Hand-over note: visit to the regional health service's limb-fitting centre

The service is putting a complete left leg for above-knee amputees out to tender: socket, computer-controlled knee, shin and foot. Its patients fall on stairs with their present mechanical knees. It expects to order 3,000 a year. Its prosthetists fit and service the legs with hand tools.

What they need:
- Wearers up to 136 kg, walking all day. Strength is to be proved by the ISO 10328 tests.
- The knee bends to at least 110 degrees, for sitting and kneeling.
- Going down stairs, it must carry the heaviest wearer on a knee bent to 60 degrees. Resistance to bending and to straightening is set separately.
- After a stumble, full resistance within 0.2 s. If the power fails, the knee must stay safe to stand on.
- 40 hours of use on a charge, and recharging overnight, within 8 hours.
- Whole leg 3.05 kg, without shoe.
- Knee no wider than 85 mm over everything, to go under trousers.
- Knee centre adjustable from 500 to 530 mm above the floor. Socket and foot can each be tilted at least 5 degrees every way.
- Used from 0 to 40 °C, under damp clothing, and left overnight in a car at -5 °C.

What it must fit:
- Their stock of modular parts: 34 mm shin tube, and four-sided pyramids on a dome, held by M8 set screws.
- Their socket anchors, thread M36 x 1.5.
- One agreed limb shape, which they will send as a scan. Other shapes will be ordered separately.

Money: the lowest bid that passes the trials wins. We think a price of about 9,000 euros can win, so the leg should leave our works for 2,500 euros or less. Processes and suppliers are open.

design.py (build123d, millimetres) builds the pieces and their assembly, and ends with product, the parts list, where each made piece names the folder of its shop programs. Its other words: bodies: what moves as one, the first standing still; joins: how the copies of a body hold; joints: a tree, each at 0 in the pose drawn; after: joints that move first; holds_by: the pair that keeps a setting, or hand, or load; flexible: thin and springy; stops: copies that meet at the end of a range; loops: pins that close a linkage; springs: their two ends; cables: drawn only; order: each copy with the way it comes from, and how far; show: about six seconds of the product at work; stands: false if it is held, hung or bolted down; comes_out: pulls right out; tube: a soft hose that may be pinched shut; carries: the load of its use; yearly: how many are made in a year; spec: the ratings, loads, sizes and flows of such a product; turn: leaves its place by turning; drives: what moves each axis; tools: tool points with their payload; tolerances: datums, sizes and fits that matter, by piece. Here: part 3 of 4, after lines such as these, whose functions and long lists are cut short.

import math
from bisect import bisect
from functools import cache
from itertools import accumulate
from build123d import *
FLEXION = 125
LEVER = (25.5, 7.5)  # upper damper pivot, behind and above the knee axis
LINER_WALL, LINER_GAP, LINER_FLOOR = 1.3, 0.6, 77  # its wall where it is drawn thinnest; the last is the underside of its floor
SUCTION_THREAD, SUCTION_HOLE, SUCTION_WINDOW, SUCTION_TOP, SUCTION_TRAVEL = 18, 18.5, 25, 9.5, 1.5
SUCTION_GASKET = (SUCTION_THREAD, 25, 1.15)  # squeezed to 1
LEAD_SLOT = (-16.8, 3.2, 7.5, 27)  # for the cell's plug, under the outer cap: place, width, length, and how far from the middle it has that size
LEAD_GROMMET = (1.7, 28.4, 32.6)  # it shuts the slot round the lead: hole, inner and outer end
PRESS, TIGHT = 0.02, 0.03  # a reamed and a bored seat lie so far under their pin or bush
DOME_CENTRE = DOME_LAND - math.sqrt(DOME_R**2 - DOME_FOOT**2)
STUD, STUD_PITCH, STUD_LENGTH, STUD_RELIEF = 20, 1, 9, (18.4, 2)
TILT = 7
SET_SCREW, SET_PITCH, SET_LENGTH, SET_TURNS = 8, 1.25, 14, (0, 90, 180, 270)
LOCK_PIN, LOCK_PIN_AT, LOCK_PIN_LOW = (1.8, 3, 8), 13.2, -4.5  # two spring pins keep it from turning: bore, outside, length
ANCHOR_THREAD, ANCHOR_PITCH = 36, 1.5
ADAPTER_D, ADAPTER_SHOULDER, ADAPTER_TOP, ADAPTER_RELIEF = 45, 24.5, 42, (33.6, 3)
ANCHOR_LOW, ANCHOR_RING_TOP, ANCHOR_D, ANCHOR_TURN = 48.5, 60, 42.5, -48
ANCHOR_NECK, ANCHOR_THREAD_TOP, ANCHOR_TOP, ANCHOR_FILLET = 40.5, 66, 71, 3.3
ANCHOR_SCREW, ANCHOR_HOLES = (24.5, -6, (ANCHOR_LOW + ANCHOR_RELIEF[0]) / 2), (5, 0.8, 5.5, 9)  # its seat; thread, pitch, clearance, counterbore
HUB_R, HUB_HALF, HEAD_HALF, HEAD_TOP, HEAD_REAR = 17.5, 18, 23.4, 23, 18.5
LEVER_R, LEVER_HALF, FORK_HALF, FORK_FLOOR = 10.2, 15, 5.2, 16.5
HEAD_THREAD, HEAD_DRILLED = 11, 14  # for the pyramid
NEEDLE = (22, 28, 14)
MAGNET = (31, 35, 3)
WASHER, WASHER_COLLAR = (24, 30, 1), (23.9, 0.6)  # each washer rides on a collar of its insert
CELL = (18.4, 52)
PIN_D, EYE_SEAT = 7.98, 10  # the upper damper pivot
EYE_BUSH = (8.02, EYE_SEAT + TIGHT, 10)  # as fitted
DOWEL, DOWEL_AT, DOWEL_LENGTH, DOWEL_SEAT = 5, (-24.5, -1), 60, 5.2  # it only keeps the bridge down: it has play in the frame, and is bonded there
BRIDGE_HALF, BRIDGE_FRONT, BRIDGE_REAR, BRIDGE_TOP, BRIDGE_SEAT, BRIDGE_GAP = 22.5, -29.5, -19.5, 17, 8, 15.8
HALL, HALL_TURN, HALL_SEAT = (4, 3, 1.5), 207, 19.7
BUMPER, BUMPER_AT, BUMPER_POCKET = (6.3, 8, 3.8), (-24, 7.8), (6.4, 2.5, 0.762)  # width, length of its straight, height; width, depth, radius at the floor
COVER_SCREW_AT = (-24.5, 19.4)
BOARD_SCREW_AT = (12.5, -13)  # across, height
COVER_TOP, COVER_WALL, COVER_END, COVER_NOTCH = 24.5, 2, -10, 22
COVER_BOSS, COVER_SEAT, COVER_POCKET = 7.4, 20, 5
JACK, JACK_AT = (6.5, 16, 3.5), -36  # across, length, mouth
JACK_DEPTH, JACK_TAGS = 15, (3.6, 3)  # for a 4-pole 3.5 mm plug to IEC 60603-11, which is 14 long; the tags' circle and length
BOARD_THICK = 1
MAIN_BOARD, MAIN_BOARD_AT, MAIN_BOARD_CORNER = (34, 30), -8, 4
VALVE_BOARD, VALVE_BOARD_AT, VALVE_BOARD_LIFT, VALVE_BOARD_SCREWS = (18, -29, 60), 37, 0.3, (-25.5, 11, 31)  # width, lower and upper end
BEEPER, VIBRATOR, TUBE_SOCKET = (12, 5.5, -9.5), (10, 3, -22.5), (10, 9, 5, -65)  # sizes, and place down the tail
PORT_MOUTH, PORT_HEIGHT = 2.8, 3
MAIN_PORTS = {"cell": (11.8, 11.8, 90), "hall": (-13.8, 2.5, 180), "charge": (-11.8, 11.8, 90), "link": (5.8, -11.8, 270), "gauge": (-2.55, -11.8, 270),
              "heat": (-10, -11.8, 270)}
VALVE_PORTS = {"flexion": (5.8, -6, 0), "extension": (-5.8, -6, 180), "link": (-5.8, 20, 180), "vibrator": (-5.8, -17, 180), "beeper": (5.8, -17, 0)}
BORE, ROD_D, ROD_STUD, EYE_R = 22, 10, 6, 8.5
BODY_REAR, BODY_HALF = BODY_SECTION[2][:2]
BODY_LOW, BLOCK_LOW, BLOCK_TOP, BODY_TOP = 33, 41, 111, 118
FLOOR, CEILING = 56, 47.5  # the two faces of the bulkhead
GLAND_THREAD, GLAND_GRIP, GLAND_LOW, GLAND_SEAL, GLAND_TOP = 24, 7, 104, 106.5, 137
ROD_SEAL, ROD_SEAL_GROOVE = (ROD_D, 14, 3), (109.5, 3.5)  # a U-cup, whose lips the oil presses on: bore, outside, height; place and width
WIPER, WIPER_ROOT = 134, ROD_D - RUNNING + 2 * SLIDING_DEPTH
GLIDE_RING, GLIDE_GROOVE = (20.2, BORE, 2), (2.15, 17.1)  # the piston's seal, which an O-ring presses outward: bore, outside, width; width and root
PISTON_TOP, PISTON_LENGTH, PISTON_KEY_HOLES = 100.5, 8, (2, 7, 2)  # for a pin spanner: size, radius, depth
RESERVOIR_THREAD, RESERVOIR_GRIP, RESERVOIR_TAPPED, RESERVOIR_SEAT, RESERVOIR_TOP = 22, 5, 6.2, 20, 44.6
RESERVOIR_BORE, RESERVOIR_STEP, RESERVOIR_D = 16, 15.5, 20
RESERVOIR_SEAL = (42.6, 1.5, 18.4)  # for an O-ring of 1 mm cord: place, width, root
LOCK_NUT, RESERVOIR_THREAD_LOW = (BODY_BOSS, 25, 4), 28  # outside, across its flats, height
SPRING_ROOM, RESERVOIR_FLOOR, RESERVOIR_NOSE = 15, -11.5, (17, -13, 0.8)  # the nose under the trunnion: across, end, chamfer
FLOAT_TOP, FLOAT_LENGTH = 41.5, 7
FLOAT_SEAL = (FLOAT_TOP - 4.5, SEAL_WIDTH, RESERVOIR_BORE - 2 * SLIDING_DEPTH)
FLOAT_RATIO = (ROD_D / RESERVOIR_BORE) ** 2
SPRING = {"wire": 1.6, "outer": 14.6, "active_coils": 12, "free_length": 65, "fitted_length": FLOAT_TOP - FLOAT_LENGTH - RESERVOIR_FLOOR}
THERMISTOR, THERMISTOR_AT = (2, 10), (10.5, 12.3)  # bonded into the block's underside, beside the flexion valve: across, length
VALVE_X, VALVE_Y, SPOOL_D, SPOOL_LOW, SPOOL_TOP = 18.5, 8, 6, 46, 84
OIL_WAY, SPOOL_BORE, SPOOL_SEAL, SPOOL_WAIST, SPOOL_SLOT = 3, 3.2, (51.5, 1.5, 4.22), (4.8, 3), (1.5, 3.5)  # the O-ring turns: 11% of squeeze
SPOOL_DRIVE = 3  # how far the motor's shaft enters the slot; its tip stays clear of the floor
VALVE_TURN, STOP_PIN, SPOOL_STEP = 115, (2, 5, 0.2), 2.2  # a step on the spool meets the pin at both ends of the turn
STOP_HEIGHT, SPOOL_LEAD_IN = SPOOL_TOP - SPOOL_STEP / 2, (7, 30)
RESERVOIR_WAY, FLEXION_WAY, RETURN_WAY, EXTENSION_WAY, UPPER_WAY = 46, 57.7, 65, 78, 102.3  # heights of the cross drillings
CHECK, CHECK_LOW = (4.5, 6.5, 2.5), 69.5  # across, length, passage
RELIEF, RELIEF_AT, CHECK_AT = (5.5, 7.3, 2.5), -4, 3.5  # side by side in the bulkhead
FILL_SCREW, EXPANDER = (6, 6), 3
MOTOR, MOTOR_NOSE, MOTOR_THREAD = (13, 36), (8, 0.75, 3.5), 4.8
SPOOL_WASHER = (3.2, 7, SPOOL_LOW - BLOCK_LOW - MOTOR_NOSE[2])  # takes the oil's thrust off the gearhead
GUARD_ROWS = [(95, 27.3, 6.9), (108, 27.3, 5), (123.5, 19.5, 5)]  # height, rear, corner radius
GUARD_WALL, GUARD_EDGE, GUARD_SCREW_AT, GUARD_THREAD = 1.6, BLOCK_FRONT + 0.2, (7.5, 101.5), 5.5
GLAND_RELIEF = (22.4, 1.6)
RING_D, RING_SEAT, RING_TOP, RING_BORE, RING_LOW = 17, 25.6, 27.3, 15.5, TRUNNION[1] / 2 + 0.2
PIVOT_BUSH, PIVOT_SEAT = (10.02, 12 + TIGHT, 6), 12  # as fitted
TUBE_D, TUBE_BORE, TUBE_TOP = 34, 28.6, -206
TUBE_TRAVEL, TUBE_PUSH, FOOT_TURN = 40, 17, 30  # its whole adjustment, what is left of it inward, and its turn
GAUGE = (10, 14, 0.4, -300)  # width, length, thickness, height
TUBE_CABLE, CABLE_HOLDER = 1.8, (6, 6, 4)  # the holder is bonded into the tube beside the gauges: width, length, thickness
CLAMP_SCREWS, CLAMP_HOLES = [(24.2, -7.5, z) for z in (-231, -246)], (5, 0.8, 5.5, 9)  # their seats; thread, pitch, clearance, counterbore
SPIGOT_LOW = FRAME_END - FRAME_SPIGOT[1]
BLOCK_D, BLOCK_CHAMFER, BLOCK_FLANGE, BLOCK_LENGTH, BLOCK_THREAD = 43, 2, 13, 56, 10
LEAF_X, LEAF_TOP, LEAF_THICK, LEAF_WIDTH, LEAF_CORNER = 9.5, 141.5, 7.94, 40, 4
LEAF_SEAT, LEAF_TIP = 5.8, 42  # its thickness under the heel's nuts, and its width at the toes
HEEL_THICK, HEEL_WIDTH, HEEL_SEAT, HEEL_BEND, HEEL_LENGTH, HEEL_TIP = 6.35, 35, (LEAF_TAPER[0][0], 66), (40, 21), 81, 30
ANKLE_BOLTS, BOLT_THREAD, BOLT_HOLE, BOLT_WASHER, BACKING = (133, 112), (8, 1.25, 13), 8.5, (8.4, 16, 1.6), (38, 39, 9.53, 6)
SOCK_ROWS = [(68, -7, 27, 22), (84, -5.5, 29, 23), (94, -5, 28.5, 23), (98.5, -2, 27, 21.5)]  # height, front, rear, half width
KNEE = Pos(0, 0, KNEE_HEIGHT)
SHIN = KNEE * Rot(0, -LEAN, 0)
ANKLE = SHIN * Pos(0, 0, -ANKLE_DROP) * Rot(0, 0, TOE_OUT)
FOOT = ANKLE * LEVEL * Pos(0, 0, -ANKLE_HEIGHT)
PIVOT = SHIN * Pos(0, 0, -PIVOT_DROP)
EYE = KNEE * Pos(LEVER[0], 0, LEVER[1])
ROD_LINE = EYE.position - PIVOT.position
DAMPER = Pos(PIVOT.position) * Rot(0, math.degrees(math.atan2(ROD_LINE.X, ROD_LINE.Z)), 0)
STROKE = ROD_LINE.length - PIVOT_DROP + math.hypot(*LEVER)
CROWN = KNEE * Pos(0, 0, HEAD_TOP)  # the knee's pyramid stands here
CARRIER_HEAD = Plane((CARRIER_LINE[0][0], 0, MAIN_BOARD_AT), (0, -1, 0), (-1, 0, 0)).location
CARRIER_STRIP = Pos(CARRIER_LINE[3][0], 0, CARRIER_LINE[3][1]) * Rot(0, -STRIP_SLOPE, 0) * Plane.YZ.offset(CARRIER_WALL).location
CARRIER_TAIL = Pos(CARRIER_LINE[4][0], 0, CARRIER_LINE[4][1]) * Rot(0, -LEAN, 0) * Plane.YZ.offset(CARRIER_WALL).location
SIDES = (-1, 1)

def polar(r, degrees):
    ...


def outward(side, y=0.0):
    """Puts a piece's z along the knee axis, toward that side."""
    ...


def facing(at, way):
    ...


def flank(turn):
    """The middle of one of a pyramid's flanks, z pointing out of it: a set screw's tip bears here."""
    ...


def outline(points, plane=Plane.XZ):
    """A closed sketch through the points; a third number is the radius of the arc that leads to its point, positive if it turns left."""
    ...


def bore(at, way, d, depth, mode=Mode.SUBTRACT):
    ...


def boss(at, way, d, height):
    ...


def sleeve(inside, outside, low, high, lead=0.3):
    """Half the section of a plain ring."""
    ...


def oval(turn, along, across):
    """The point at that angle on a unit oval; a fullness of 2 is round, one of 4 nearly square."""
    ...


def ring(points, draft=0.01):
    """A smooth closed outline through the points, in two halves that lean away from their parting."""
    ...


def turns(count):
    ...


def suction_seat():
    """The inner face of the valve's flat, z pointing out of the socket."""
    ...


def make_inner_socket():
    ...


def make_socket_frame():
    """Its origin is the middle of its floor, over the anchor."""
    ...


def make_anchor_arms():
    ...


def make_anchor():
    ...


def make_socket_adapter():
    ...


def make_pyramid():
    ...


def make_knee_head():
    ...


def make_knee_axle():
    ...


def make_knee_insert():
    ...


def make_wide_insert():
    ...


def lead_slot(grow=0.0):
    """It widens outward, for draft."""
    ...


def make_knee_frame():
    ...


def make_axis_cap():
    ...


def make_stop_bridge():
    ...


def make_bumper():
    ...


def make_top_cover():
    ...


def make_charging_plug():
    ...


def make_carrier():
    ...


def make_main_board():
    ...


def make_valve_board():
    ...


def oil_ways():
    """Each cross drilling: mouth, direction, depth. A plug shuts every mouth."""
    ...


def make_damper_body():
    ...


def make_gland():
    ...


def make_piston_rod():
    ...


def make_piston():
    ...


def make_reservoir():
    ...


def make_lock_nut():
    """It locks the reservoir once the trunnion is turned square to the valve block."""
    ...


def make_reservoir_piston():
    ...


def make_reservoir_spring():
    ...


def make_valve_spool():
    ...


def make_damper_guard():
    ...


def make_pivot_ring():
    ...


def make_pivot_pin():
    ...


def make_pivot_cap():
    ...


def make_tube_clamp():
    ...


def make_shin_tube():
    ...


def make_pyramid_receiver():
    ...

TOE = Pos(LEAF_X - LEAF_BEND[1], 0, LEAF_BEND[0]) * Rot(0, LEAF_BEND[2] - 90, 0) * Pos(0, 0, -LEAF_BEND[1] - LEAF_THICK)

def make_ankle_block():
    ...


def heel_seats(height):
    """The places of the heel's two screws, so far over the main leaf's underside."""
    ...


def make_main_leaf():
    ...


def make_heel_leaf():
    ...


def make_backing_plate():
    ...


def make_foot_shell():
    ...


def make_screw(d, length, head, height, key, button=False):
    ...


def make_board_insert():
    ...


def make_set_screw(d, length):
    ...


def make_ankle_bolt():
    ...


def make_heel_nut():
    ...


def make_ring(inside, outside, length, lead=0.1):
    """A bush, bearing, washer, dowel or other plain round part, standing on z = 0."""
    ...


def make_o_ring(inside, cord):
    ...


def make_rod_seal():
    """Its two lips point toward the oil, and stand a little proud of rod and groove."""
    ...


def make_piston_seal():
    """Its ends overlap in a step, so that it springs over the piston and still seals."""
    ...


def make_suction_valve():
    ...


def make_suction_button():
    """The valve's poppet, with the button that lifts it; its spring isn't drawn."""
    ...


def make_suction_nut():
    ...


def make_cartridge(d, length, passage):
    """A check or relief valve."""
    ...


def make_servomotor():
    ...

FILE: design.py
def make_servomotor_shaft():
    tip = SPOOL_LOW + SPOOL_DRIVE - BLOCK_LOW
    with BuildPart() as shaft:
        boss((0, 0, tip), (0, 0, -1), 3, tip + 4.45)
        with Locations(*[(0, side * (SPOOL_SLOT[0] / 2 + 0.98), tip) for side in SIDES]):
            Box(4, 2, 2 * SPOOL_DRIVE + 1, mode=Mode.SUBTRACT)
    return shaft.part


def make_lead_grommet():
    hole, inner, outer = LEAD_GROMMET
    body = lead_slot(0.1)
    with BuildPart() as grommet:
        add(body)
        bore((LEAD_SLOT[0], -inner, 0), (0, -1, 0), 10, outer - inner, Mode.INTERSECT)
        bore((LEAD_SLOT[0], -inner, 0), (0, -1, 0), hole, outer - inner)
    return grommet.part


def make_charging_socket():
    d, length, mouth = JACK
    with BuildPart() as jack:
        revolve(sleeve(0, d, -length, 0), Axis.Z)
        bore((0, 0, 0), (0, 0, -1), mouth, JACK_DEPTH)
        with BuildSketch(Plane.XY.offset(-length)):
            with PolarLocations(JACK_TAGS[0] / 2, 4, 45):
                Rectangle(0.3, 1.2)
        extrude(amount=-JACK_TAGS[1])
    return jack.part


def make_beeper():
    with BuildPart() as beeper:
        revolve(sleeve(0, BEEPER[0], 0, BEEPER[1]), Axis.Z)
        bore((0, 0, BEEPER[1]), (0, 0, -1), 2, 1.5)
    return beeper.part


def make_hall_element():
    with BuildPart() as hall:
        Box(*HALL, align=(Align.CENTER, Align.CENTER, Align.MIN))
        chamfer(hall.edges().filter_by(Axis.Y).group_by(Axis.Z)[-1], 0.6)
    return hall.part


def plug_tongue(play):
    """The tube's plug goes in one way only: one corner is cut off."""
    w, h = TUBE_SOCKET[0] / 2 - 1 + play, TUBE_SOCKET[2] / 2 - 1 + play
    return outline([(-w, -h), (w, -h), (w, h - 1.2), (w - 1.2, h), (-w, h)], Plane((0, -TUBE_SOCKET[1] / 2, TUBE_SOCKET[2] / 2), (1, 0, 0), (0, -1, 0)))


def make_tube_socket():
    with BuildPart() as socket:
        Box(*TUBE_SOCKET[:3], align=(Align.CENTER, Align.CENTER, Align.MIN))
        extrude(plug_tongue(0), -6, mode=Mode.SUBTRACT)
    return socket.part


def make_tube_plug():
    with BuildPart() as plug:
        with Locations((0, -TUBE_SOCKET[1] / 2 - 6, TUBE_SOCKET[2] / 2)):
            Box(TUBE_SOCKET[0] - 1, 12, TUBE_SOCKET[2] - 0.4)
        extrude(plug_tongue(0.01), -5.5)
    return plug.part


def make_strain_gauge():
    width, length, thick, _ = GAUGE
    r, span = TUBE_BORE / 2 - 0.03, math.degrees(2 * width / TUBE_BORE)
    with BuildPart() as gauge:
        revolve(Rot(0, 0, -span / 2) * outline([(r - thick, 0), (r, 0), (r, length), (r - thick, length)]), Axis.Z, span)
    return gauge.part


def make_cable_holder():
    """Its origin lies in the cable; its back follows the tube's bore."""
    width, length, thick = CABLE_HOLDER
    with BuildPart() as holder:
        with BuildSketch():
            Rectangle(width, thick)
            with Locations((0, (TUBE_BORE - thick) / 2)):
                Circle(TUBE_BORE / 2 - 0.03, mode=Mode.INTERSECT)
            Circle(TUBE_CABLE / 2, mode=Mode.SUBTRACT)
            Rectangle(TUBE_CABLE - 0.6, thick, align=(Align.CENTER, Align.MIN), mode=Mode.SUBTRACT)
        extrude(amount=length)
    return holder.part


def make_sock():
    """Only the gathered cuff of the sock is drawn."""
    def bell(inset):
        return Solid.make_loft([ring([((front + rear) / 2 + u * ((rear - front) / 2 - inset), v * (half - inset), z - inset) for u, v in (oval(t, 5, 5) for t in turns(24))])
                                for z, front, rear, half in SOCK_ROWS], ruled=True)

    with BuildPart() as sock:
        add(bell(0))
        add(bell(1.2), mode=Mode.SUBTRACT)
        with Locations((LEAF_X + LEAF_THICK / 2, 0, SOCK_ROWS[-1][0])):
            Box(LEAF_THICK - 0.1, LEAF_WIDTH - 0.1, 8, mode=Mode.SUBTRACT)
    return sock.part


# ---- Places of the small parts
ANCHOR = KNEE * Rot(0, 0, ANCHOR_TURN)
SUCTION = KNEE * suction_seat()
MAIN_SEAT = KNEE * CARRIER_HEAD
VALVE_SEAT = KNEE * CARRIER_STRIP * Pos(0, VALVE_BOARD_AT, VALVE_BOARD_LIFT)
TAIL = KNEE * CARRIER_TAIL
CABLE_GRIP = SHIN * Pos(0, (CABLE_HOLDER[2] - TUBE_BORE) / 2, GAUGE[3])
HALL_PLACE = KNEE * Pos(0, HUB_HALF + MAGNET[2] / 2, 0) * Rot(0, -HALL_TURN, 0) * Pos(HALL_SEAT, 0, 0) * Rot(0, -90, 0)
VALVES = {"extension": DAMPER * Pos(VALVE_X, -VALVE_Y, 0), "flexion": DAMPER * Pos(VALVE_X, VALVE_Y, 0)}
BOLT_SEATS = [FOOT * facing((LEAF_X + LEAF_THICK + BACKING[2], 0, z), (1, 0, 0)) for z in ANKLE_BOLTS]

if __name__ == "__main__":
    pyramid, lock_pin, axis_cap, bumper, valve_spool = make_pyramid(), make_ring(*LOCK_PIN, 0.3), make_axis_cap(), make_bumper(), make_valve_spool()
    pivot_ring, pivot_pin, pivot_cap = make_pivot_ring(), make_pivot_pin(), make_pivot_cap()
    set_screw, clamp_screw, cover_screw = make_set_screw(SET_SCREW, SET_LENGTH), make_screw(5, 20, 8.5, 5, 4), make_screw(2.5, 8, 4.5, 2.5, 2)
    button_screw, heel_screw, heel_nut = make_screw(2.5, 6, 4.7, 1.4, 1.5, True), make_screw(6, 25, 10.5, 3.3, 4, True), make_heel_nut()
    board_screw, board_insert, ankle_bolt, ankle_washer = make_screw(2, 4, 3.8, 2, 1.5), make_board_insert(), make_ankle_bolt(), make_ring(*BOLT_WASHER)

    needle_bearing, thrust_washer, pivot_bush = make_ring(*NEEDLE, 0.4), make_ring(*WASHER), make_ring(*PIVOT_BUSH, 0.3)
    check_valve, expander, stop_pin = make_cartridge(*CHECK), make_ring(0, OIL_WAY + PRESS, EXPANDER, 0.2), make_ring(0, *STOP_PIN)
    servomotor, servomotor_shaft, strain_gauge = make_servomotor(), make_servomotor_shaft(), make_strain_gauge()
    spool_seal, spool_washer = make_o_ring(4.2, 1), make_ring(*SPOOL_WASHER)
    assembly = Compound(children=[
        FOOT * make_foot_shell(),  # Foot shell-1
        FOOT * make_main_leaf(),  # Main leaf-1
        FOOT * make_heel_leaf(),  # Heel leaf-1
        *[FOOT * seat * Rot(180, 0, 0) * heel_screw for seat in heel_seats(-HEEL_THICK)],  # Heel screw
        *[FOOT * seat * heel_nut for seat in heel_seats(LEAF_SEAT)],  # Heel nut
        FOOT * make_sock(),  # Sock-1
        FOOT * Pos(0, 0, sum(ANKLE_BOLTS) / 2) * Plane.YZ.offset(LEAF_X + LEAF_THICK).location * make_backing_plate(),  # Backing plate-1
        *[seat * ankle_washer for seat in BOLT_SEATS],  # Ankle washer
        *[seat * Pos(0, 0, BOLT_WASHER[2]) * ankle_bolt for seat in BOLT_SEATS],  # Ankle bolt
        ANKLE * make_ankle_block(),  # Ankle block-1
        ANKLE * pyramid,  # Pyramid-1
        *[ANKLE * Pos(0, side * LOCK_PIN_AT, LOCK_PIN_LOW) * lock_pin for side in SIDES],  # Ankle lock pin
        ANKLE * make_pyramid_receiver(),  # Pyramid receiver-1
        *[ANKLE * flank(turn) * Pos(0, 0, SET_LENGTH) * set_screw for turn in SET_TURNS],  # Ankle set screw
        SHIN * make_shin_tube(),  # Shin tube-1
        *[SHIN * Pos(0, 0, GAUGE[3]) * Rot(0, 0, turn) * strain_gauge for turn in (0, 180)],  # Strain gauge
        CABLE_GRIP * make_cable_holder(),  # Cable holder-1
        SHIN * make_tube_clamp(),  # Tube clamp-1
        *[SHIN * facing(seat, (0, -1, 0)) * clamp_screw for seat in CLAMP_SCREWS],  # Clamp screw
        SHIN * make_knee_frame(),  # Knee frame-1
        *[PIVOT * outward(side) * pivot_ring for side in SIDES],  # Pivot ring
        *[PIVOT * outward(side, RING_LOW) * pivot_bush for side in SIDES],  # Pivot bush
        *[PIVOT * outward(side) * pivot_cap for side in SIDES],  # Pivot cap
        KNEE * outward(-1) * make_knee_insert(),  # Knee insert-1
        KNEE * outward(1) * make_wide_insert(),  # Wide insert-1
        *[KNEE * outward(side, HEAD_HALF + 0.05) * thrust_washer for side in SIDES],  # Thrust washer
        KNEE * outward(1) * make_knee_axle(),  # Knee axle-1
        KNEE * outward(1, -CELL[1] / 2) * make_ring(0, *CELL, 0.5),  # Cell-1
        KNEE * make_lead_grommet(),  # Lead grommet-1
        *[KNEE * outward(side) * axis_cap for side in SIDES],  # Axis cap
        KNEE * make_stop_bridge(),  # Stop bridge-1
        KNEE * Pos(DOWEL_AT[0], 0, DOWEL_AT[1]) * outward(1, -DOWEL_LENGTH / 2) * make_ring(0, DOWEL, DOWEL_LENGTH, DOWEL / 10),  # Bridge dowel-1
        *[KNEE * Pos(BUMPER_AT[0], side * BUMPER_AT[1], BRIDGE_SEAT - BUMPER_POCKET[1]) * bumper for side in SIDES],  # Bumper
        HALL_PLACE * make_hall_element(),  # Hall element-1
        KNEE * make_carrier(),  # Carrier-1
        MAIN_SEAT * make_main_board(),  # Main board-1
        *[MAIN_SEAT * Pos(side * BOARD_SCREW_AT[0], BOARD_SCREW_AT[1] - MAIN_BOARD_AT, BOARD_THICK) * button_screw for side in SIDES],  # Main board screw
        *[VALVE_SEAT * Pos(0, y, 0) * board_insert for y in VALVE_BOARD_SCREWS],  # Board insert
        VALVE_SEAT * make_valve_board(),  # Valve board-1
        *[VALVE_SEAT * Pos(0, y, BOARD_THICK) * board_screw for y in VALVE_BOARD_SCREWS],  # Valve board screw
        TAIL * Pos(0, VIBRATOR[2], 0) * make_ring(0, *VIBRATOR[:2], 0.3),  # Vibrator-1
        TAIL * Pos(0, BEEPER[2], 0) * make_beeper(),  # Beeper-1
        TAIL * Pos(0, TUBE_SOCKET[3], 0) * make_tube_socket(),  # Tube socket-1
        TAIL * Pos(0, TUBE_SOCKET[3], 0) * make_tube_plug(),  # Tube plug-1
        KNEE * make_top_cover(),  # Top cover-1
        *[KNEE * Pos(COVER_SCREW_AT[0], side * COVER_SCREW_AT[1], COVER_SEAT) * cover_screw for side in SIDES],  # Cover screw
        KNEE * Pos(JACK_AT, 0, COVER_TOP) * make_charging_socket(),  # Charging socket-1
        KNEE * make_charging_plug(),  # Charging plug-1
        DAMPER * make_damper_body(),  # Damper body-1
        DAMPER * make_reservoir(),  # Reservoir-1
        DAMPER * Pos(0, 0, BODY_LOW) * make_lock_nut(),  # Lock nut-1
        *[DAMPER * outward(side) * pivot_pin for side in SIDES],  # Pivot pin
        DAMPER * Pos(0, 0, RESERVOIR_SEAL[0]) * make_o_ring(18, 1),  # Reservoir seal-1
        DAMPER * make_reservoir_piston(),  # Reservoir piston-1
        DAMPER * Pos(0, 0, FLOAT_SEAL[0]) * make_o_ring(13, 1.5),  # Reservoir piston seal-1
        DAMPER * Pos(0, 0, RESERVOIR_FLOOR) * make_reservoir_spring(),  # Reservoir spring-1
        DAMPER * Pos(RELIEF_AT, 0, CEILING) * make_cartridge(*RELIEF),  # Relief valve-1
        DAMPER * Pos(CHECK_AT, 0, CEILING) * check_valve,  # Check valve-1
        DAMPER * Pos(VALVE_X, 0, CHECK_LOW) * check_valve,  # Check valve-2
        *[DAMPER * facing(at, way) * expander for at, way, _ in oil_ways()],  # Expander plug
        DAMPER * Pos(VALVE_X, 0, BLOCK_TOP) * make_set_screw(*FILL_SCREW),  # Fill screw-1
        DAMPER * Pos(*THERMISTOR_AT, BLOCK_LOW) * make_ring(0, *THERMISTOR, 0.3),  # Thermistor-1
        *[valve * valve_spool for valve in VALVES.values()],  # Valve spool
        *[valve * Pos(0, 0, SPOOL_SEAL[0]) * spool_seal for valve in VALVES.values()],  # Spool seal
        *[valve * facing((BODY_REAR - VALVE_X, 0, STOP_HEIGHT), (-1, 0, 0)) * stop_pin for valve in VALVES.values()],  # Stop pin
        *[valve * Pos(0, 0, SPOOL_LOW - SPOOL_WASHER[2]) * spool_washer for valve in VALVES.values()],  # Spool washer
        *[valve * Pos(0, 0, BLOCK_LOW) * servomotor for valve in VALVES.values()],  # Servomotor
        *[valve * Pos(0, 0, BLOCK_LOW) * servomotor_shaft for valve in VALVES.values()],  # Servomotor shaft
        DAMPER * make_gland(),  # Gland-1
        DAMPER * Pos(0, 0, GLAND_SEAL) * make_o_ring(19, 1.5),  # Gland seal-1
        DAMPER * Pos(0, 0, ROD_SEAL_GROOVE[0] + ROD_SEAL_GROOVE[1] / 2 - ROD_SEAL[2]) * make_rod_seal(),  # Rod seal-1
        DAMPER * Pos(0, 0, WIPER) * make_o_ring(10, 1.5),  # Rod wiper-1
        DAMPER * make_piston_rod(),  # Piston rod-1
        DAMPER * make_piston(),  # Piston-1
        DAMPER * Pos(0, 0, PISTON_TOP - PISTON_LENGTH / 2) * make_o_ring(17, 1.78),  # Piston O-ring-1
        DAMPER * Pos(0, 0, PISTON_TOP - (PISTON_LENGTH + GLIDE_RING[2]) / 2) * make_piston_seal(),  # Piston seal-1
        EYE * outward(1, -ROD_D / 2) * make_ring(*EYE_BUSH, 0.3),  # Eye bush-1
        DAMPER * make_damper_guard(),  # Damper guard-1
        *[DAMPER * facing((GUARD_ROWS[0][1], side * GUARD_SCREW_AT[0], GUARD_SCREW_AT[1]), (1, 0, 0)) * button_screw for side in SIDES],  # Guard screw
        KNEE * make_knee_head(),  # Knee head-1
        *[KNEE * outward(side, HEAD_HALF - NEEDLE[2]) * needle_bearing for side in SIDES],  # Needle bearing
        KNEE * outward(1, HUB_HALF) * make_ring(*MAGNET),  # Ring magnet-1
        EYE * outward(1, -LEVER_HALF) * make_ring(0, PIN_D, 2 * LEVER_HALF, PIN_D / 10),  # Upper pin-1
        CROWN * pyramid,  # Pyramid-2
        *[CROWN * Pos(0, side * LOCK_PIN_AT, LOCK_PIN_LOW) * lock_pin for side in SIDES],  # Knee lock pin
        CROWN * make_socket_adapter(),  # Socket adapter-1
        *[CROWN * flank(turn) * Pos(0, 0, SET_LENGTH) * set_screw for turn in SET_TURNS],  # Socket set screw
        ANCHOR * make_anchor(),  # Anchor-1
        KNEE * make_anchor_arms(),  # Anchor arms-1
        ANCHOR * facing(ANCHOR_SCREW, (0, -1, 0)) * make_screw(5, 12, 8.5, 5, 4),  # Anchor screw-1
        KNEE * Pos(0, 0, LINER_FLOOR) * make_socket_frame(),  # Socket frame-1
        KNEE * make_inner_socket(),  # Inner socket-1
        SUCTION * make_suction_valve(),  # Suction valve-1
        SUCTION * make_suction_button(),  # Suction button-1
        SUCTION * Pos(0, 0, -1) * make_ring(*SUCTION_GASKET),  # Suction gasket-1
        SUCTION * make_suction_nut(),  # Suction nut-1
    ])


# ---- Words for the product's description
def spot(place, x=0.0, y=0.0, z=0.0):
    return [round(v, 4) for v in (place * Pos(x, y, z)).position]


def toward(place, x=0.0, y=0.0, z=1.0):
    return [round(v, 6) for v in ((place * Pos(x, y, z)).position - place.position).normalized()]


def copies(name, count=2):
    return [f"{name}-{k + 1}" for k in range(count)]


def made(name, material, finish, *threads, **more):
    return {name: {"folder": name.lower().replace(" ", "_"), "material": material, "finish": finish, **({"threads": list(threads)} if threads else {}), **more}}


def thread(male, d, pitch, start, end, along=(0, 0, 1)):
    return {"male": male, "d": d, "pitch": pitch, "from": [start * v for v in along], "to": [end * v for v in along]}


def put(names, way=None, travel=0):
    names = [names] if isinstance(names, str) else names
    return {"put": names, "from": list(way), "travel": travel} if way else {"put": names}


def from_both_sides(name, travel):
    return [put(copy, (0, side, 0), travel) for copy, side in zip(copies(name), SIDES)]


def group(name, *steps):
    return {"group": name, "steps": list(steps)}


def set_screws(name, place):
    """Each set screw with the way out of its hole."""
    return [(copy, spot(place * flank(turn)), toward(place * flank(turn))) for copy, turn in zip(copies(name, 4), SET_TURNS)]


def lead(d, colour, *points):
    """A cable through points (body, place, x, y, z); at each it runs from the one before to the one after."""
    spots = [Vector(spot(*p[1:])) for p in points]
    runs = [(b - a).normalized() for a, b in zip(spots, spots[1:])]
    ways = [(a + b).normalized() for a, b in zip([runs[0], *runs], [*runs, runs[-1]])]
    return {"d": d, "finish": f"{colour} rubber", "through": [[p[0], list(s), [round(v, 3) for v in w]] for p, s, w in zip(points, spots, ways)]}


def port(name, board, ports, out=0.0, along=0.0):
    """A point so far out of a connector's mouth, and so far up the board."""
    x, y, turn = ports[name]
    dx, dy = polar(PORT_MOUTH + out, turn)
    return "shin", board, x + dx, y + dy + along, BOARD_THICK + PORT_HEIGHT / 2


def main_port(name, out=0.0):
    return port(name, MAIN_SEAT, MAIN_PORTS, out)


def valve_port(name, along):
    """The last points of a lead that comes along the valve board's edge and turns into a connector."""
    return [port(name, VALVE_SEAT, VALVE_PORTS, out, along * f) for out, f in ((5, 1.6), (3.5, 0.3), (0, 0))]


def in_knee(*points):
    return [("shin", KNEE, *p) for p in points]


def down_carrier(side, beside=0.0):
    return in_knee(*((x, side * (y + beside), z) for x, y, z in ((-32.3, 5.5, -29), (-29.8, 8.5, -38), (-26.5, 11.5, -48), (-19.5, 11.5, -75), (-13.5, 12, -105))))


def motor_lead(name, side):
    return lead(1.6, "grey", *(("damper", DAMPER, x, side * y, z) for x, y, z in ((VALVE_X, VALVE_Y, BLOCK_LOW - MOTOR[1]), (17, 8, -4), (11, 8.5, -10.8))),
                *(("shin", PIVOT, x, side * y, z) for x, y, z in ((0, 9.5, -12.6), (-10.8, 11.5, -11), (-13, 14, 0))), *valve_port(name, -5))


def alarm_lead(name, part, side, colour, shift):
    """One of the two cores of the beeper or the vibrator."""
    high = 1.8 + shift
    return lead(0.7, colour, ("shin", TAIL, side * part[0] / 2, part[2], high), ("shin", TAIL, side * 7.5, part[2] + 3, high), ("shin", TAIL, side * 7.5, -2, high),
                ("shin", VALVE_SEAT, side * 10.5, -32, high + 0.7), *(p[:4] + (p[4] + shift,) for p in valve_port(name, -2.5)))


def knee_pose(angle, flexion_valve, extension_valve, seconds):
    """The knee at that angle, with the reservoir's piston where the rod's oil puts it."""
    eye = (KNEE * Rot(0, angle, 0) * Pos(LEVER[0], 0, LEVER[1])).position
    stroke = ROD_LINE.length - (eye - PIVOT.position).length
    fitted = dict.fromkeys(("ankle.tilt", "ankle.lean", "ankle.turn", "tube.slide", "tube.turn"), 0)
    return {"move": {"knee": angle, "reservoir": round(stroke * FLOAT_RATIO, 2), "flexion valve": flexion_valve, "extension valve": extension_valve, **fitted},
            "seconds": seconds}


UP, UP_SHIN, UP_ROD, DOWN_ROD = (0, 0, 1), toward(SHIN), toward(DAMPER), toward(DAMPER, z=-1)
BACK_ROD, BACK_FOOT, FORWARD = toward(DAMPER, 1, 0, 0), toward(FOOT, 1, 0, 0), (-1, 0, 0)
ALIGNING = {"ankle": set_screws("Ankle set screw", ANKLE), "socket": set_screws("Socket set screw", CROWN)}
BACK_OFF, PYRAMID_RANGE = 3 * 360, {"tilt": [-TILT, TILT], "lean": [-TILT, TILT], "turn": [-3, 3]}
INSERTS = [("outer insert", "Knee insert-1", -1), ("inner insert", "Wide insert-1", 1)]
ALU, ALU_6061, STAINLESS = "aluminium 7075-T6", "aluminium 6061-T6", "stainless steel 304"
HARD_STAINLESS, TEMPERED = "stainless steel 420", "alloy steel 42CrMo4"
TITANIUM, DULL = "titanium Ti-6Al-4V", "#b3afa8 stainless steel"  # the second is only its look
SILVER, BLACK, GREY, DARK = "aluminium", "#1b1b1d aluminium", "#d5d6d6 plastic", "#2a2623 plastic"
# kg; bar at which the relief valve opens. It lets the knee brake with 190 N m when straight, 150 at 60 degrees and 50 at 90;
# the lever passes dead centre at 102, where the wearer is seated
WEARER, BRAKING = 136, 200
SUCTION_VALVE = "socket expulsion valve M18 x 1 with release button"
SERVO = "DC servo motor 13 mm, 3.6 V 0.45 W, with 67:1 gearhead and absolute magnetic encoder"

product = {
    "name": "Above-knee prosthesis with a microprocessor knee",
    "yearly": 3000,
    "pieces": {
        **made("Foot shell", "rubber", "#dcb88e plastic"),
        **made("Main leaf", TEMPERED, "#1b1b1d paint"),
        **made("Heel leaf", TEMPERED, "#1b1b1d paint"),
        **made("Backing plate", ALU, BLACK),
        **made("Ankle block", ALU, BLACK, thread(False, STUD, STUD_PITCH, 0, -BLOCK_THREAD)),
        # Set screws at 15 N m make 600 MPa in a cup, of a yield strength of 830
        **made("Pyramid", TITANIUM, DULL, thread(True, STUD, STUD_PITCH, -STUD_LENGTH, -STUD_RELIEF[1])),
        **made("Pyramid receiver", TITANIUM, DULL),
        **made("Shin tube", ALU, SILVER),
        **made("Tube clamp", ALU_6061, SILVER),
        **made("Knee frame", "aluminium A380", "#42280f paint"),
        **made("Pivot ring", ALU, SILVER),
        **made("Pivot pin", HARD_STAINLESS, "steel"),
        **made("Pivot cap", "TPU", DARK),
        **made("Knee insert", ALU, SILVER),
        **made("Wide insert", ALU, SILVER),
        **made("Knee axle", "bearing steel 100Cr6", "steel"),
        **made("Axis cap", "TPU", GREY),
        **made("Stop bridge", ALU_6061, SILVER),
        **made("Bumper", "TPU", "#d8b24a plastic"),
        **made("Carrier", "PC-ABS V0", DARK),
        **made("Main board", "FR4", "green"),
        **made("Valve board", "FR4", "green"),
        **made("Top cover", "PC-ABS", GREY),
        **made("Charging plug", "TPU", DARK),
        **made("Damper body", ALU, BLACK, thread(False, GLAND_THREAD, 1, BODY_TOP, BODY_TOP - GLAND_GRIP),
               thread(False, RESERVOIR_THREAD, 1, BODY_LOW, BODY_LOW + RESERVOIR_TAPPED)),
        **made("Reservoir", ALU, SILVER, thread(True, RESERVOIR_THREAD, 1, RESERVOIR_THREAD_LOW, BODY_LOW + RESERVOIR_GRIP)),
        **made("Lock nut", ALU, SILVER, thread(False, RESERVOIR_THREAD, 1, 0, -LOCK_NUT[2])),
        **made("Reservoir piston", ALU_6061, SILVER),
        **made("Reservoir spring", "spring steel", "steel"),
        **made("Valve spool", HARD_STAINLESS, "steel"),
        **made("Gland", ALU, SILVER, thread(True, GLAND_THREAD, 1, BODY_TOP - GLAND_GRIP + 1.5, BODY_TOP - GLAND_RELIEF[1])),
        **made("Piston rod", TEMPERED, "chrome", thread(True, ROD_STUD, 1, PISTON_TOP - PISTON_LENGTH + 0.3, PISTON_TOP - 1.6)),
        **made("Piston", "phosphor bronze", "bronze", thread(False, ROD_STUD, 1, PISTON_TOP - PISTON_LENGTH, PISTON_TOP)),
        **made("Damper guard", "PC-ABS", GREY),
        **made("Knee head", ALU, SILVER, thread(False, STUD, STUD_PITCH, HEAD_TOP, HEAD_TOP - HEAD_THREAD)),
        **made("Socket adapter", TITANIUM, DULL, thread(True, ANCHOR_THREAD, ANCHOR_PITCH, ADAPTER_SHOULDER + ADAPTER_RELIEF[1], ADAPTER_TOP)),
        **made("Anchor", HARD_STAINLESS, "stainless steel", thread(False, ANCHOR_THREAD, ANCHOR_PITCH, ANCHOR_LOW, ANCHOR_THREAD_TOP)),
        **made("Anchor arms", HARD_STAINLESS, "stainless steel"),
        **made("Socket frame", "PA6-GF30", "#6b4a2b plastic"),
        **made("Inner socket", "LDPE", "#e9e9ec plastic"),
        "Heel screw": {"bought": "ISO7380 M6x25"},
        "Heel nut": {"bought": "ISO7040 M6"},
        "Ankle bolt": {"bought": "ISO4017 M8x30"},
        "Ankle washer": {"bought": "ISO7089 M8"},
        "Ankle set screw": {"bought": f"ISO4026 M8x{SET_LENGTH}", "finish": "zinc steel"},
        "Socket set screw": {"bought": f"ISO4026 M8x{SET_LENGTH}", "finish": "zinc steel"},
        "Clamp screw": {"bought": "ISO4762 M5x20", "finish": "zinc steel"},
        "Anchor screw": {"bought": "ISO4762 M5x12", "finish": "zinc steel"},
        "Cover screw": {"bought": "ISO4762 M2.5x8"},
        "Main board screw": {"bought": "ISO7380 M2.5x6"},
        "Guard screw": {"bought": "ISO7380 M2.5x6", "finish": "zinc steel"},
        "Valve board screw": {"bought": "ISO4762 M2x4"},
        "Board insert": {"bought": "INSERT M2x3"},
        "Bridge dowel": {"bought": "hardened dowel pin 5 m6 x 60, ISO 8734", "material": "bearing steel 100Cr6", "finish": "steel", "grams": 9.2},
        "Stop pin": {"bought": "hardened dowel pin 2 m6 x 5, ISO 8734", "material": "bearing steel 100Cr6", "finish": "steel", "grams": 0.12},
        **{f"{name} lock pin": {"bought": "spring pin 3 x 8, ISO 8752", "material": "stainless spring steel 301", "finish": "stainless steel", "grams": 0.3} for name in ("Ankle", "Knee")},
        "Upper pin": {"bought": "hardened and ground pin 8 f7 x 30", "material": "bearing steel 100Cr6", "finish": "blackened steel", "grams": 11.7},
        "Fill screw": {"bought": "taper-thread sealing plug M6 x 1, coated with sealant", "material": STAINLESS, "finish": "stainless steel", "grams": 0.9,
                       "threads": [thread(True, FILL_SCREW[0], 1, 0, -FILL_SCREW[1])]},
        # Only the gland's O-ring has the working pressure across a gap, and is of 90 Shore; the others are of 70 Shore
        "Reservoir seal": {"bought": "ORING 18x1", "material": "rubber NBR"},
        "Reservoir piston seal": {"bought": "ORING 13x1.5", "material": "rubber NBR"},
        "Spool seal": {"bought": "ORING 4.2x1", "material": "rubber NBR"},
        "Gland seal": {"bought": "ORING 19x1.5", "material": "rubber NBR"},
        "Piston O-ring": {"bought": "ORING 17x1.78", "material": "rubber NBR"},
        "Piston seal": {"bought": "step-cut PTFE piston ring for a 22 mm bore, 400 bar", "material": "PTFE", "finish": "#6b5a3a plastic", "grams": 0.3, "flexible": True},
        "Rod seal": {"bought": "polyurethane U-cup rod seal 10 x 14 x 3, 250 bar", "material": "TPU", "finish": "#2f6fc0 plastic", "grams": 0.2},
        "Rod wiper": {"bought": "ORING 10x1.5", "material": "rubber NBR"},
        "Needle bearing": {"bought": "sealed drawn cup needle bearing HK2214-RS, 22 x 28 x 14", "material": "steel", "finish": "steel", "grams": 16},
        "Thrust washer": {"bought": "polymer thrust washer 24 x 30 x 1", "material": "acetal (POM)", "finish": DARK, "grams": 0.4},
        "Spool washer": {"bought": "PTFE washer 3.2 x 7 x 1.5", "material": "PTFE", "finish": "white plastic", "grams": 0.1},
        "Pivot bush": {"bought": "PTFE-lined plain bush 10 x 12 x 6", "material": "phosphor bronze", "finish": "bronze", "grams": 1.6},
        "Eye bush": {"bought": "PTFE-lined plain bush 8 x 10 x 10", "material": "phosphor bronze", "finish": "bronze", "grams": 2.1},
        "Check valve": {"bought": "press-in check valve 4.5 mm, 280 bar", "material": STAINLESS, "finish": "stainless steel", "grams": 0.6},
        "Relief valve": {"bought": f"press-in pressure relief valve 5.5 mm, opens at {BRAKING} bar", "material": STAINLESS, "finish": "stainless steel", "grams": 1},
        "Expander plug": {"bought": "expander sealing plug 3 mm, 350 bar", "material": STAINLESS, "finish": "stainless steel", "grams": 0.2},
        "Servomotor": {"bought": SERVO, "material": "steel", "finish": "steel", "grams": 22, "threads": [thread(True, *MOTOR_NOSE[:2], 0, MOTOR_NOSE[2])]},
        "Servomotor shaft": {"bought": SERVO, "material": "steel", "finish": "steel", "grams": 0.6},
        "Cell": {"bought": "lithium-ion cell 18500, 3.6 V 1500 mAh, with protection circuit, thermistor and lead", "material": "steel", "finish": "#2d5fb0 plastic", "grams": 34},
        "Lead grommet": {"bought": "split oblong grommet 3.2 x 7.5, for a 1.6 mm lead", "material": "silicone", "finish": "black rubber", "grams": 0.1},
        "Ring magnet": {"bought": "ring magnet 31 x 35 x 3, diametrically magnetised", "material": "steel", "finish": "nickel", "grams": 4.6},
        "Hall element": {"bought": "two-axis Hall sensor 3 V with sine and cosine outputs, flat 4-pin case, with lead", "material": "ABS", "finish": "black plastic", "grams": 0.05},
        "Thermistor": {"bought": "NTC thermistor probe 2 x 10, 100 kilohm, with two-core lead", "material": "ABS", "finish": "black plastic", "grams": 0.05},
        "Strain gauge": {"bought": "foil strain gauge pair, 1 kilohm half bridge", "material": "PET", "finish": "#c98a2b plastic", "grams": 0.1},
        "Cable holder": {"bought": "adhesive cable clip 6 x 6, for a 1.8 mm cable", "material": "PA6", "finish": "white plastic", "grams": 0.15},
        "Vibrator": {"bought": "coin vibration motor 10 x 3, 3 V 0.2 W", "material": "steel", "finish": "steel", "grams": 1},
        "Beeper": {"bought": "magnetic buzzer 12 x 5.5, 3 V 0.1 W", "material": "ABS", "finish": "black plastic", "grams": 1.2},
        "Tube socket": {"bought": "keyed 4-pole socket", "material": "PA6", "finish": "black plastic", "grams": 0.6},
        "Tube plug": {"bought": "keyed 4-pole plug", "material": "PA6", "finish": "#3a66b5 plastic", "grams": 0.8},
        "Charging socket": {"bought": "4-pole jack socket 3.5 mm for charging and data, 5 V 1 A", "material": "brass", "finish": "nickel", "grams": 2},
        "Suction valve": {"bought": SUCTION_VALVE, "material": "acetal (POM)", "finish": "white plastic", "grams": 3, "threads": [thread(True, SUCTION_THREAD, 1, 0, SUCTION_TOP)]},
        "Suction button": {"bought": SUCTION_VALVE, "material": "acetal (POM)", "finish": GREY, "grams": 0.8},
        "Suction gasket": {"bought": "flat gasket 18 x 25 x 1.15", "material": "silicone", "finish": "white rubber", "grams": 0.3},
        "Suction nut": {"bought": "slotted ring nut M18 x 1", "material": "acetal (POM)", "finish": "white plastic", "grams": 2,
                        "threads": [thread(False, SUCTION_THREAD, 1, LINER_WALL, SUCTION_TOP)]},
        "Sock": {"bought": "knitted foot sock", "material": "fabric", "finish": "white fabric", "grams": 15},
    },

    "bodies": {
        "foot": [],
        "tube": ["Pyramid receiver-1", "Shin tube-1", *copies("Strain gauge"), "Cable holder-1"],
        "shin": ["Knee frame-1", "Tube clamp-1", "Knee axle-1", "Cell-1", "Lead grommet-1", "Stop bridge-1", "Bridge dowel-1", "Hall element-1", "Carrier-1", "Main board-1",
                 "Valve board-1", "Vibrator-1", "Beeper-1", "Tube socket-1", "Tube plug-1", "Top cover-1", "Charging socket-1", "Charging plug-1", "Knee insert-1", "Wide insert-1",
                 *(copy for name in ("Clamp screw", "Pivot ring", "Pivot bush", "Pivot cap", "Thrust washer", "Axis cap", "Bumper",
                                     "Main board screw", "Cover screw") for copy in copies(name)), *copies("Valve board screw", 3), *copies("Board insert", 3)],
        "damper": ["Damper body-1", "Reservoir-1", "Reservoir seal-1", "Reservoir spring-1", "Fill screw-1", "Gland-1", "Gland seal-1", "Damper guard-1",
                   "Lock nut-1", "Relief valve-1", "Rod seal-1", "Rod wiper-1", "Thermistor-1", *copies("Expander plug", 6),
                   *(copy for name in ("Pivot pin", "Check valve", "Stop pin", "Spool washer", "Servomotor", "Guard screw") for copy in copies(name))],
        "rod": ["Piston rod-1", "Piston-1", "Piston O-ring-1", "Piston seal-1", "Eye bush-1"],
        "reservoir piston": ["Reservoir piston-1", "Reservoir piston seal-1"],
        **{f"{name} spool": [f"Valve spool-{k}", f"Spool seal-{k}", f"Servomotor shaft-{k}"] for k, name in enumerate(VALVES, 1)},
        "head": ["Knee head-1", *copies("Needle bearing"), "Ring magnet-1", "Upper pin-1", "Pyramid-2", *copies("Knee lock pin")],
        "adapter": ["Socket adapter-1"],
        "thigh": ["Anchor-1", "Anchor arms-1", "Anchor screw-1", "Socket frame-1", "Inner socket-1", "Suction valve-1", "Suction gasket-1", "Suction nut-1"],
        "button": ["Suction button-1"],
        **{f"{name} screw {k}": [copy] for name, screws in ALIGNING.items() for k, (copy, _, _) in enumerate(screws, 1)},
    },
    "joins": [
        ["Anchor arms-1", "Anchor-1", "braze"],  # in the vacuum furnace that then hardens both
        *(["Socket frame-1", copy, "overmould"] for copy in ("Anchor-1", "Anchor arms-1")),
        ["Pyramid receiver-1", "Shin tube-1", "glue"], ["Tube clamp-1", "Knee frame-1", "glue"],  # the clamp above its slit only
        ["Thermistor-1", "Damper body-1", "glue"], ["Cable holder-1", "Shin tube-1", "glue"],
        ["Bridge dowel-1", "Knee frame-1", "glue"],  # while the bridge is held down on its ledges
        ["Hall element-1", "Stop bridge-1", "glue"], ["Ring magnet-1", "Knee head-1", "glue"], ["Charging socket-1", "Top cover-1", "glue"],
        ["Bridge dowel-1", "Stop bridge-1", "press"], ["Upper pin-1", "Knee head-1", "press"], ["Eye bush-1", "Piston rod-1", "press"],
        ["Charging plug-1", "Charging socket-1", "press"], ["Charging plug-1", "Top cover-1", "press"],
        ["Tube plug-1", "Tube socket-1", "press"],  # plugged in, and held by its own latch
        ["Sock-1", "Main leaf-1", "press"],  # pulled over the whole foot, and held by its stretch
        *([copy, "Carrier-1", "glue"] for copy in ("Vibrator-1", "Beeper-1", "Tube socket-1")),
        *([copy, "Carrier-1", "press"] for copy in copies("Board insert", 3)),  # knurled, and melted in
        *([copy, "Shin tube-1", "glue"] for copy in copies("Strain gauge")),
        *([copy, "Knee frame-1", "press"] for copy in ("Knee insert-1", "Wide insert-1", "Lead grommet-1", *copies("Pivot ring"))),
        ["Knee insert-1", "Knee axle-1", "press"], ["Wide insert-1", "Knee axle-1", "glue"],
        *([copy, "Reservoir-1", "press"] for copy in copies("Pivot pin")),
        *([copy, "Damper body-1", "press"] for copy in copies("Stop pin")),
        *([copy, piece, "press"] for name, pieces in (("Ankle", ("Pyramid-1", "Ankle block-1")), ("Knee", ("Pyramid-2", "Knee head-1")))
          for copy in copies(f"{name} lock pin") for piece in pieces),
        *([copy, "Knee axle-1", "snap"] for copy in copies("Axis cap")),
        *([f"{name}-{k}", f"Pivot ring-{k}", join] for name, join in (("Pivot bush", "press"), ("Pivot cap", "snap")) for k in (1, 2)),
        *([copy, "Stop bridge-1", "glue"] for copy in copies("Bumper")),
        *([copy, "Knee head-1", "press"] for copy in copies("Needle bearing")),
        *([copy, "Damper body-1", "press"] for copy in ("Relief valve-1", *copies("Check valve"), *copies("Expander plug", 6))),  # a pin spreads their ribs into the bore
        # Threads locked with adhesive
        ["Pyramid-1", "Ankle block-1", "glue"], ["Pyramid-2", "Knee head-1", "glue"], ["Piston-1", "Piston rod-1", "glue"],
        *([copy, "Damper body-1", "glue"] for copy in ("Gland-1", "Reservoir-1", "Fill screw-1", *copies("Servomotor"))),
        *([copy, "Ankle block-1", "glue"] for copy in copies("Ankle bolt")),
        # The set screws get their adhesive at the last fitting, and the M2 and M2.5 screws have a locking patch
    ],
    "joints": [
        {"name": "ankle", "type": "ball", "on": "foot", "moves": "tube", "at": spot(ANKLE, z=DOME_CENTRE), "axis": UP_SHIN, "range": PYRAMID_RANGE,
         "after": {f"ankle screw {k}": BACK_OFF for k in range(1, 5)}, "holds_by": ["Ankle set screw-1", "Pyramid-1"]},
        {"name": "tube", "type": "turn-slide", "on": "tube", "moves": "shin", "at": spot(SHIN, z=SPIGOT_LOW), "axis": UP_SHIN,
         "range": {"slide": [-TUBE_PUSH, TUBE_TRAVEL - TUBE_PUSH], "turn": [-FOOT_TURN, FOOT_TURN]}, "comes_out": True, "holds_by": ["Knee frame-1", "Shin tube-1"]},
        # The wearer swings the knee, and the damper brakes it
        {"name": "knee", "type": "hinge", "on": "shin", "moves": "head", "at": spot(KNEE), "axis": [0, 1, 0], "range": [0, FLEXION], "holds_by": "load"},
        {"name": "socket", "type": "ball", "on": "head", "moves": "adapter", "at": spot(CROWN, z=DOME_CENTRE), "axis": UP, "range": PYRAMID_RANGE,
         "after": {f"socket screw {k}": BACK_OFF for k in range(1, 5)}, "holds_by": ["Socket set screw-1", "Pyramid-2"]},
        {"name": "socket rotation", "type": "screw", "on": "adapter", "moves": "thigh", "at": spot(KNEE, z=ANCHOR_LOW), "axis": UP, "pitch": ANCHOR_PITCH,
         "range": [-180, 12 * 360], "comes_out": True, "holds_by": ["Anchor-1", "Socket adapter-1"]},
        {"name": "lower pivot", "type": "hinge", "on": "shin", "moves": "damper", "at": spot(PIVOT), "axis": [0, 1, 0], "range": [-12, 1]},
        {"name": "damper", "type": "slide", "on": "damper", "moves": "rod", "at": spot(DAMPER, z=GLAND_TOP), "axis": DOWN_ROD, "range": [0, round(STROKE + 0.05, 1)]},
        {"name": "reservoir", "type": "slide", "on": "damper", "moves": "reservoir piston", "at": spot(DAMPER, z=FLOAT_TOP), "axis": DOWN_ROD,
         "range": [FLOAT_TOP - CEILING, FLOAT_TOP - FLOAT_LENGTH - RESERVOIR_STEP], "holds_by": "load"},
        *({"name": f"{name} valve", "type": "hinge", "on": "damper", "moves": f"{name} spool", "at": spot(valve, z=RETURN_WAY), "axis": UP_ROD, "range": [0, VALVE_TURN]}
          for name, valve in VALVES.items()),
        {"name": "release", "type": "slide", "on": "thigh", "moves": "button", "at": spot(SUCTION, z=SUCTION_TOP), "axis": toward(SUCTION, z=-1), "range": [0, SUCTION_TRAVEL],
         "holds_by": "hand"},
        # The key reaches the socket's front screw with the knee bent
        *({"name": f"{name} screw {k}", "type": "screw", "on": body, "moves": f"{name} screw {k}", "at": at, "axis": out, "pitch": SET_PITCH, "range": [0, 12 * 360],
           "comes_out": True, **({"after": {"knee": 45}} if (name, k) == ("socket", 3) else {})}
          for (name, screws), body in zip(ALIGNING.items(), ("tube", "adapter")) for k, (_, at, out) in enumerate(screws, 1)),
    ],
    "stops": [{"joint": "knee", "at": 0, "between": ["Knee head-1", "Bumper-1"]}, {"joint": "knee", "at": FLEXION, "between": ["Knee head-1", "Stop bridge-1"]},
              {"joint": "tube.slide", "at": -TUBE_PUSH, "between": ["Shin tube-1", "Knee frame-1"]},
              # At each start the controller finds a valve's zero against its stop pin
              *({"joint": f"{name} valve", "at": at, "between": [f"Valve spool-{k}", f"Stop pin-{k}"]} for k, name in enumerate(VALVES, 1) for at in (0, VALVE_TURN))],
    "loops": [{"between": ["rod", "head"], "at": spot(EYE), "axis": [0, 1, 0]}],
    "springs": [{"copy": "Reservoir spring-1", "from": ["damper", spot(DAMPER, z=RESERVOIR_FLOOR)],
                 "to": ["reservoir piston", spot(DAMPER, z=RESERVOIR_FLOOR + SPRING["fitted_length"])]}],
    # The knee itself has no drive: the motors only turn the valves. 0.8 mN m rated and 1.7 stalled, x 67 x 0.75; 10000 rpm / 67, less a sixth
    # for the 0.013 N m of O-ring and washer. From rest they take 0.022 N m; a low cell or the reserve still gives 0.065
    "drives": [{"joint": f"{name} valve", "by": [f"Servomotor-{k}", f"Servomotor shaft-{k}"], "rated": 0.04, "peak": 0.085, "speed": 750} for k, name in enumerate(VALVES, 1)],
    # Rails. Cell: 3.6 V, 1.5 A at most, through its own protection circuit and a fuse on the main board, and by the link to the valve board.
    # The socket's other two poles are the serial line by which the prosthetist zeroes the sensors and sets the damping.
    # Logic: 3.0 V, 30 mA at most, from a regulator on the main board; the valve board runs on the cell's own voltage.
    # Reserve: 220 mF on the valve board hold 0.5 J. If the cell or the link fails, they turn the flexion valve to stance braking (0.1 J) and sound the beeper.
    # Each servomotor (0.5 A stalled) hangs on its own transistor bridge on the valve board, its encoder on that board's processor, which has it fed
    # only while a valve moves: six cores.
    # Beeper (30 mA) and vibrator (70 mA) are switched by transistors on the valve board. The Hall element's sine and cosine go to the main processor,
    # the four gauges through the keyed plug and a screened lead to its bridge amplifier. There is no stop button, brake coil or fan.
    # Each of the main board's sockets takes only its own lead: cell SH 5, charging SH 4, thermistor SH 2, Hall element ACH 4, gauges ACH 5, link Pico-EZmate 4.
    # The damper's thermistor goes to the main processor too: from 70 C the knee beeps and shakes, and from 85 C it stays in stance braking until it has cooled.
    # Mean draw in mA: gauges 6, Hall element 7, processors and dividers 7, encoders 2, motors 8; 30 in all, or 42 hours on 85% of the cell.
    "cables": [
        lead(1.6, "red", *in_knee((-4.5, -CELL[1] / 2, 0), (-6.5, -31.8, 0), (-11, -34, 0), (-15.4, -34.2, 0), (-16.8, -32.4, 0), (-16.8, -28.4, 0), (-17.6, -26, 3.4),
                                  (-22, -25, 7.5), (-27.5, -24.2, 11), (-31.5, -21.8, 13.5), (-33.6, -16.5, 14.5), (-33.6, -12.4, 11.5)), main_port("cell")),
        lead(1.2, "black", *(("shin", HALL_PLACE, 0, y, HALL[2] / 2) for y in (HALL[1] / 2, 3.6)),
             *in_knee((-21, 24, -7.2), (-27, 23.8, -6.3), (-30, 22.9, -6), (-32.8, 19.6, -5.5)), main_port("hall")),
        # With a loop of slack, so that the cover lifts off
        lead(1.4, "red", *in_knee((JACK_AT - 1.3, 1.3, COVER_TOP - JACK[1] - JACK_TAGS[1]), (-37.3, 2, 0), (-37.2, 4, -6), (-36.8, 8.5, -10), (-36.6, 13, -6),
                                  (-36.8, 14.5, 4), (-36.6, 15.5, 12), (-34.8, 13.8, 15), (-33.6, 11.8, 11.5)), main_port("charge")),
        lead(1.6, "grey", main_port("link"), *down_carrier(-1), *valve_port("link", 5)),
        lead(1.4, "blue", main_port("gauge"), *down_carrier(1), ("shin", VALVE_SEAT, 11, 5, -0.5), ("shin", VALVE_SEAT, 10.2, -28, -0.1), ("shin", TAIL, 8.8, -5, 0.8),
             ("shin", TAIL, 8.5, -24, 2), ("shin", TAIL, 7.5, -54, 2.5), ("shin", TAIL, TUBE_SOCKET[0] / 2, TUBE_SOCKET[3] + 2, TUBE_SOCKET[2] / 2)),
        # The thermistor's lead crosses to the shin close over the lower pivot
        lead(1, "white", *(("damper", DAMPER, *p) for p in ((*THERMISTOR_AT, BLOCK_LOW), (10.2, 12.6, 27), (6, 13.5, 16))),
             *(("shin", PIVOT, *p) for p in ((-2, 14.5, 12.5), (-10, 15.5, 16), (-14, 15.5, 30), (-18, 14.5, 50))), *down_carrier(1, 2.2)[:0:-1], *in_knee((-32.6, 10, -29)), main_port("heat")),
        *(motor_lead(name, side) for name, side in zip(VALVES, SIDES)),
        *(alarm_lead(name, part, side, colour, shift) for name, part, side in (("beeper", BEEPER, 1), ("vibrator", VIBRATOR, -1))
          for colour, shift in (("red", 0.4), ("black", -0.4))),
        # The tube's cable. Its 250 mm let the tube hang a hand's breadth under the clamp for plugging; they lie coiled in the tube, and a holder takes their pull off the gauge
        lead(TUBE_CABLE, "blue", *(("shin", TAIL, 0, TUBE_SOCKET[3] - TUBE_SOCKET[1] / 2 - down, TUBE_SOCKET[2] / 2) for down in (12, 15)),
             *(("shin" if k < 12 else "tube", SHIN, *polar(10.5, 60 * k), -279.5 - 0.45 * k) for k in range(2, 23)),
             *(("tube", CABLE_GRIP, 0, 0, z) for z in (CABLE_HOLDER[1], 0)), ("tube", SHIN, *polar(12, 225), GAUGE[3] - 3.5),
             ("tube", SHIN, 0.6 - TUBE_BORE / 2 + GAUGE[2], 0, GAUGE[3])),
        lead(1, "blue", *(("tube", SHIN, *polar(TUBE_BORE / 2 - 1.2, turn), GAUGE[3] + GAUGE[1] / 2) for turn in range(15, 166, 30))),
    ],
    "tools": [{"on": "Socket frame-1", "at": spot(KNEE, z=LINER_FLOOR), "payload_kg": WEARER}],
    "order": [
        group("leaves", put("Main leaf-1"), put("Heel leaf-1", toward(FOOT * TOE, z=-1), 30), put(copies("Heel screw"), toward(FOOT * TOE, z=-1), 27),
              put(copies("Heel nut"), toward(FOOT * TOE), 14)),
        put("@leaves"),
        put("Foot shell-1", toward(FOOT, -1, 0, -0.3), 260),
        put("Sock-1", UP, 80),
        # Each pyramid is screwed home on its seat; the seat is then drilled through the pyramid's holes, and the pins are driven in
        group("ankle", put("Ankle block-1"), put("Pyramid-1", UP_SHIN, 12), put(copies("Ankle lock pin"), UP_SHIN, 12)),
        put("@ankle", toward(FOOT, -1, 0, 1), 40),
        put("Backing plate-1", BACK_FOOT, 30), put(copies("Ankle washer"), BACK_FOOT, 20), put(copies("Ankle bolt"), BACK_FOOT, 35),
        group("tube", put("Shin tube-1"), put([*copies("Strain gauge"), "Cable holder-1"], toward(SHIN, z=-1), 55), put("Pyramid receiver-1", toward(SHIN, z=-1), 35)),
        put("@tube", UP_SHIN, 25),
        *(put(copy, out, 18) for copy, _, out in ALIGNING["ankle"]),
        group("reservoir piston", put("Reservoir piston-1"), put("Reservoir piston seal-1", UP_ROD, 6)),
        group("reservoir", put("Reservoir-1"), put("Lock nut-1", UP_ROD, 18), put("Reservoir seal-1", UP_ROD, 6), put("Reservoir spring-1", UP_ROD, 60),
              put("@reservoir piston", UP_ROD, 14)),
        group("gland", put("Gland-1"), put("Gland seal-1", DOWN_ROD, 6), put("Rod seal-1", DOWN_ROD, 9), put("Rod wiper-1", UP_ROD, 6)),
        group("piston", put("Piston-1"), put("Piston O-ring-1", DOWN_ROD, 8), put("Piston seal-1", DOWN_ROD, 8)),
        group("rod", put("Piston rod-1"), put("Eye bush-1", (0, 1, 0), 12), put("@gland", DOWN_ROD, 48), put("@piston", DOWN_ROD, 10)),
        *(group(f"{name} spool", put(f"Valve spool-{k}"), put(f"Spool seal-{k}", DOWN_ROD, 8)) for k, name in enumerate(VALVES, 1)),
        *(group(f"motor {k}", put([f"Servomotor-{k}", f"Servomotor shaft-{k}"]), put(f"Spool washer-{k}", UP_ROD, 6)) for k in (1, 2)),
        group("damper", put("Damper body-1"), put(["Check valve-1", "Relief valve-1"], DOWN_ROD, 24), put("Check valve-2", UP_ROD, 50), put(copies("Stop pin"), BACK_ROD, 8),
              *(put(copy, toward(DAMPER, *(-v for v in way)), 6) for copy, (_, way, _) in zip(copies("Expander plug", 6), oil_ways())),
              put("Thermistor-1", DOWN_ROD, 20), put("@reservoir", DOWN_ROD, 16), *(put(f"@{name} spool", DOWN_ROD, 100) for name in VALVES),
              *(put(f"@motor {k}", DOWN_ROD, 60) for k in (1, 2)),
              put("@rod", UP_ROD, 30), put("Fill screw-1", UP_ROD, 30), put("Damper guard-1", BACK_ROD, 20), put(copies("Guard screw"), BACK_ROD, 10)),
        group("electronics", put("Stop bridge-1"), put(copies("Bumper"), UP, 15), put("Hall element-1", toward(HALL_PLACE), 10), put("Carrier-1", FORWARD, 30),
              put(copies("Board insert", 3), toward(VALVE_SEAT), 8),
              put("Main board-1", FORWARD, 10), put(copies("Main board screw"), FORWARD, 10), put("Valve board-1", toward(VALVE_SEAT), 10),
              put(copies("Valve board screw", 3), toward(VALVE_SEAT), 10), put(["Vibrator-1", "Beeper-1", "Tube socket-1"], toward(TAIL), 10)),
        group("head", put("Knee head-1"), *from_both_sides("Needle bearing", 14), put("Ring magnet-1", (0, 1, 0), 8), put("Pyramid-2", UP, 12),
              put(copies("Knee lock pin"), UP, 12)),
        group("cover", put("Top cover-1"), put("Charging socket-1", UP, 22)),
        *(group(f"pivot ring {k}", put(f"Pivot ring-{k}"), put(f"Pivot bush-{k}", (0, -side, 0), 8)) for k, side in enumerate(SIDES, 1)),
        *(group(name, put(insert), put(f"Thrust washer-{k}", (0, -side, 0), 3)) for k, (name, insert, side) in enumerate(INSERTS, 1)),
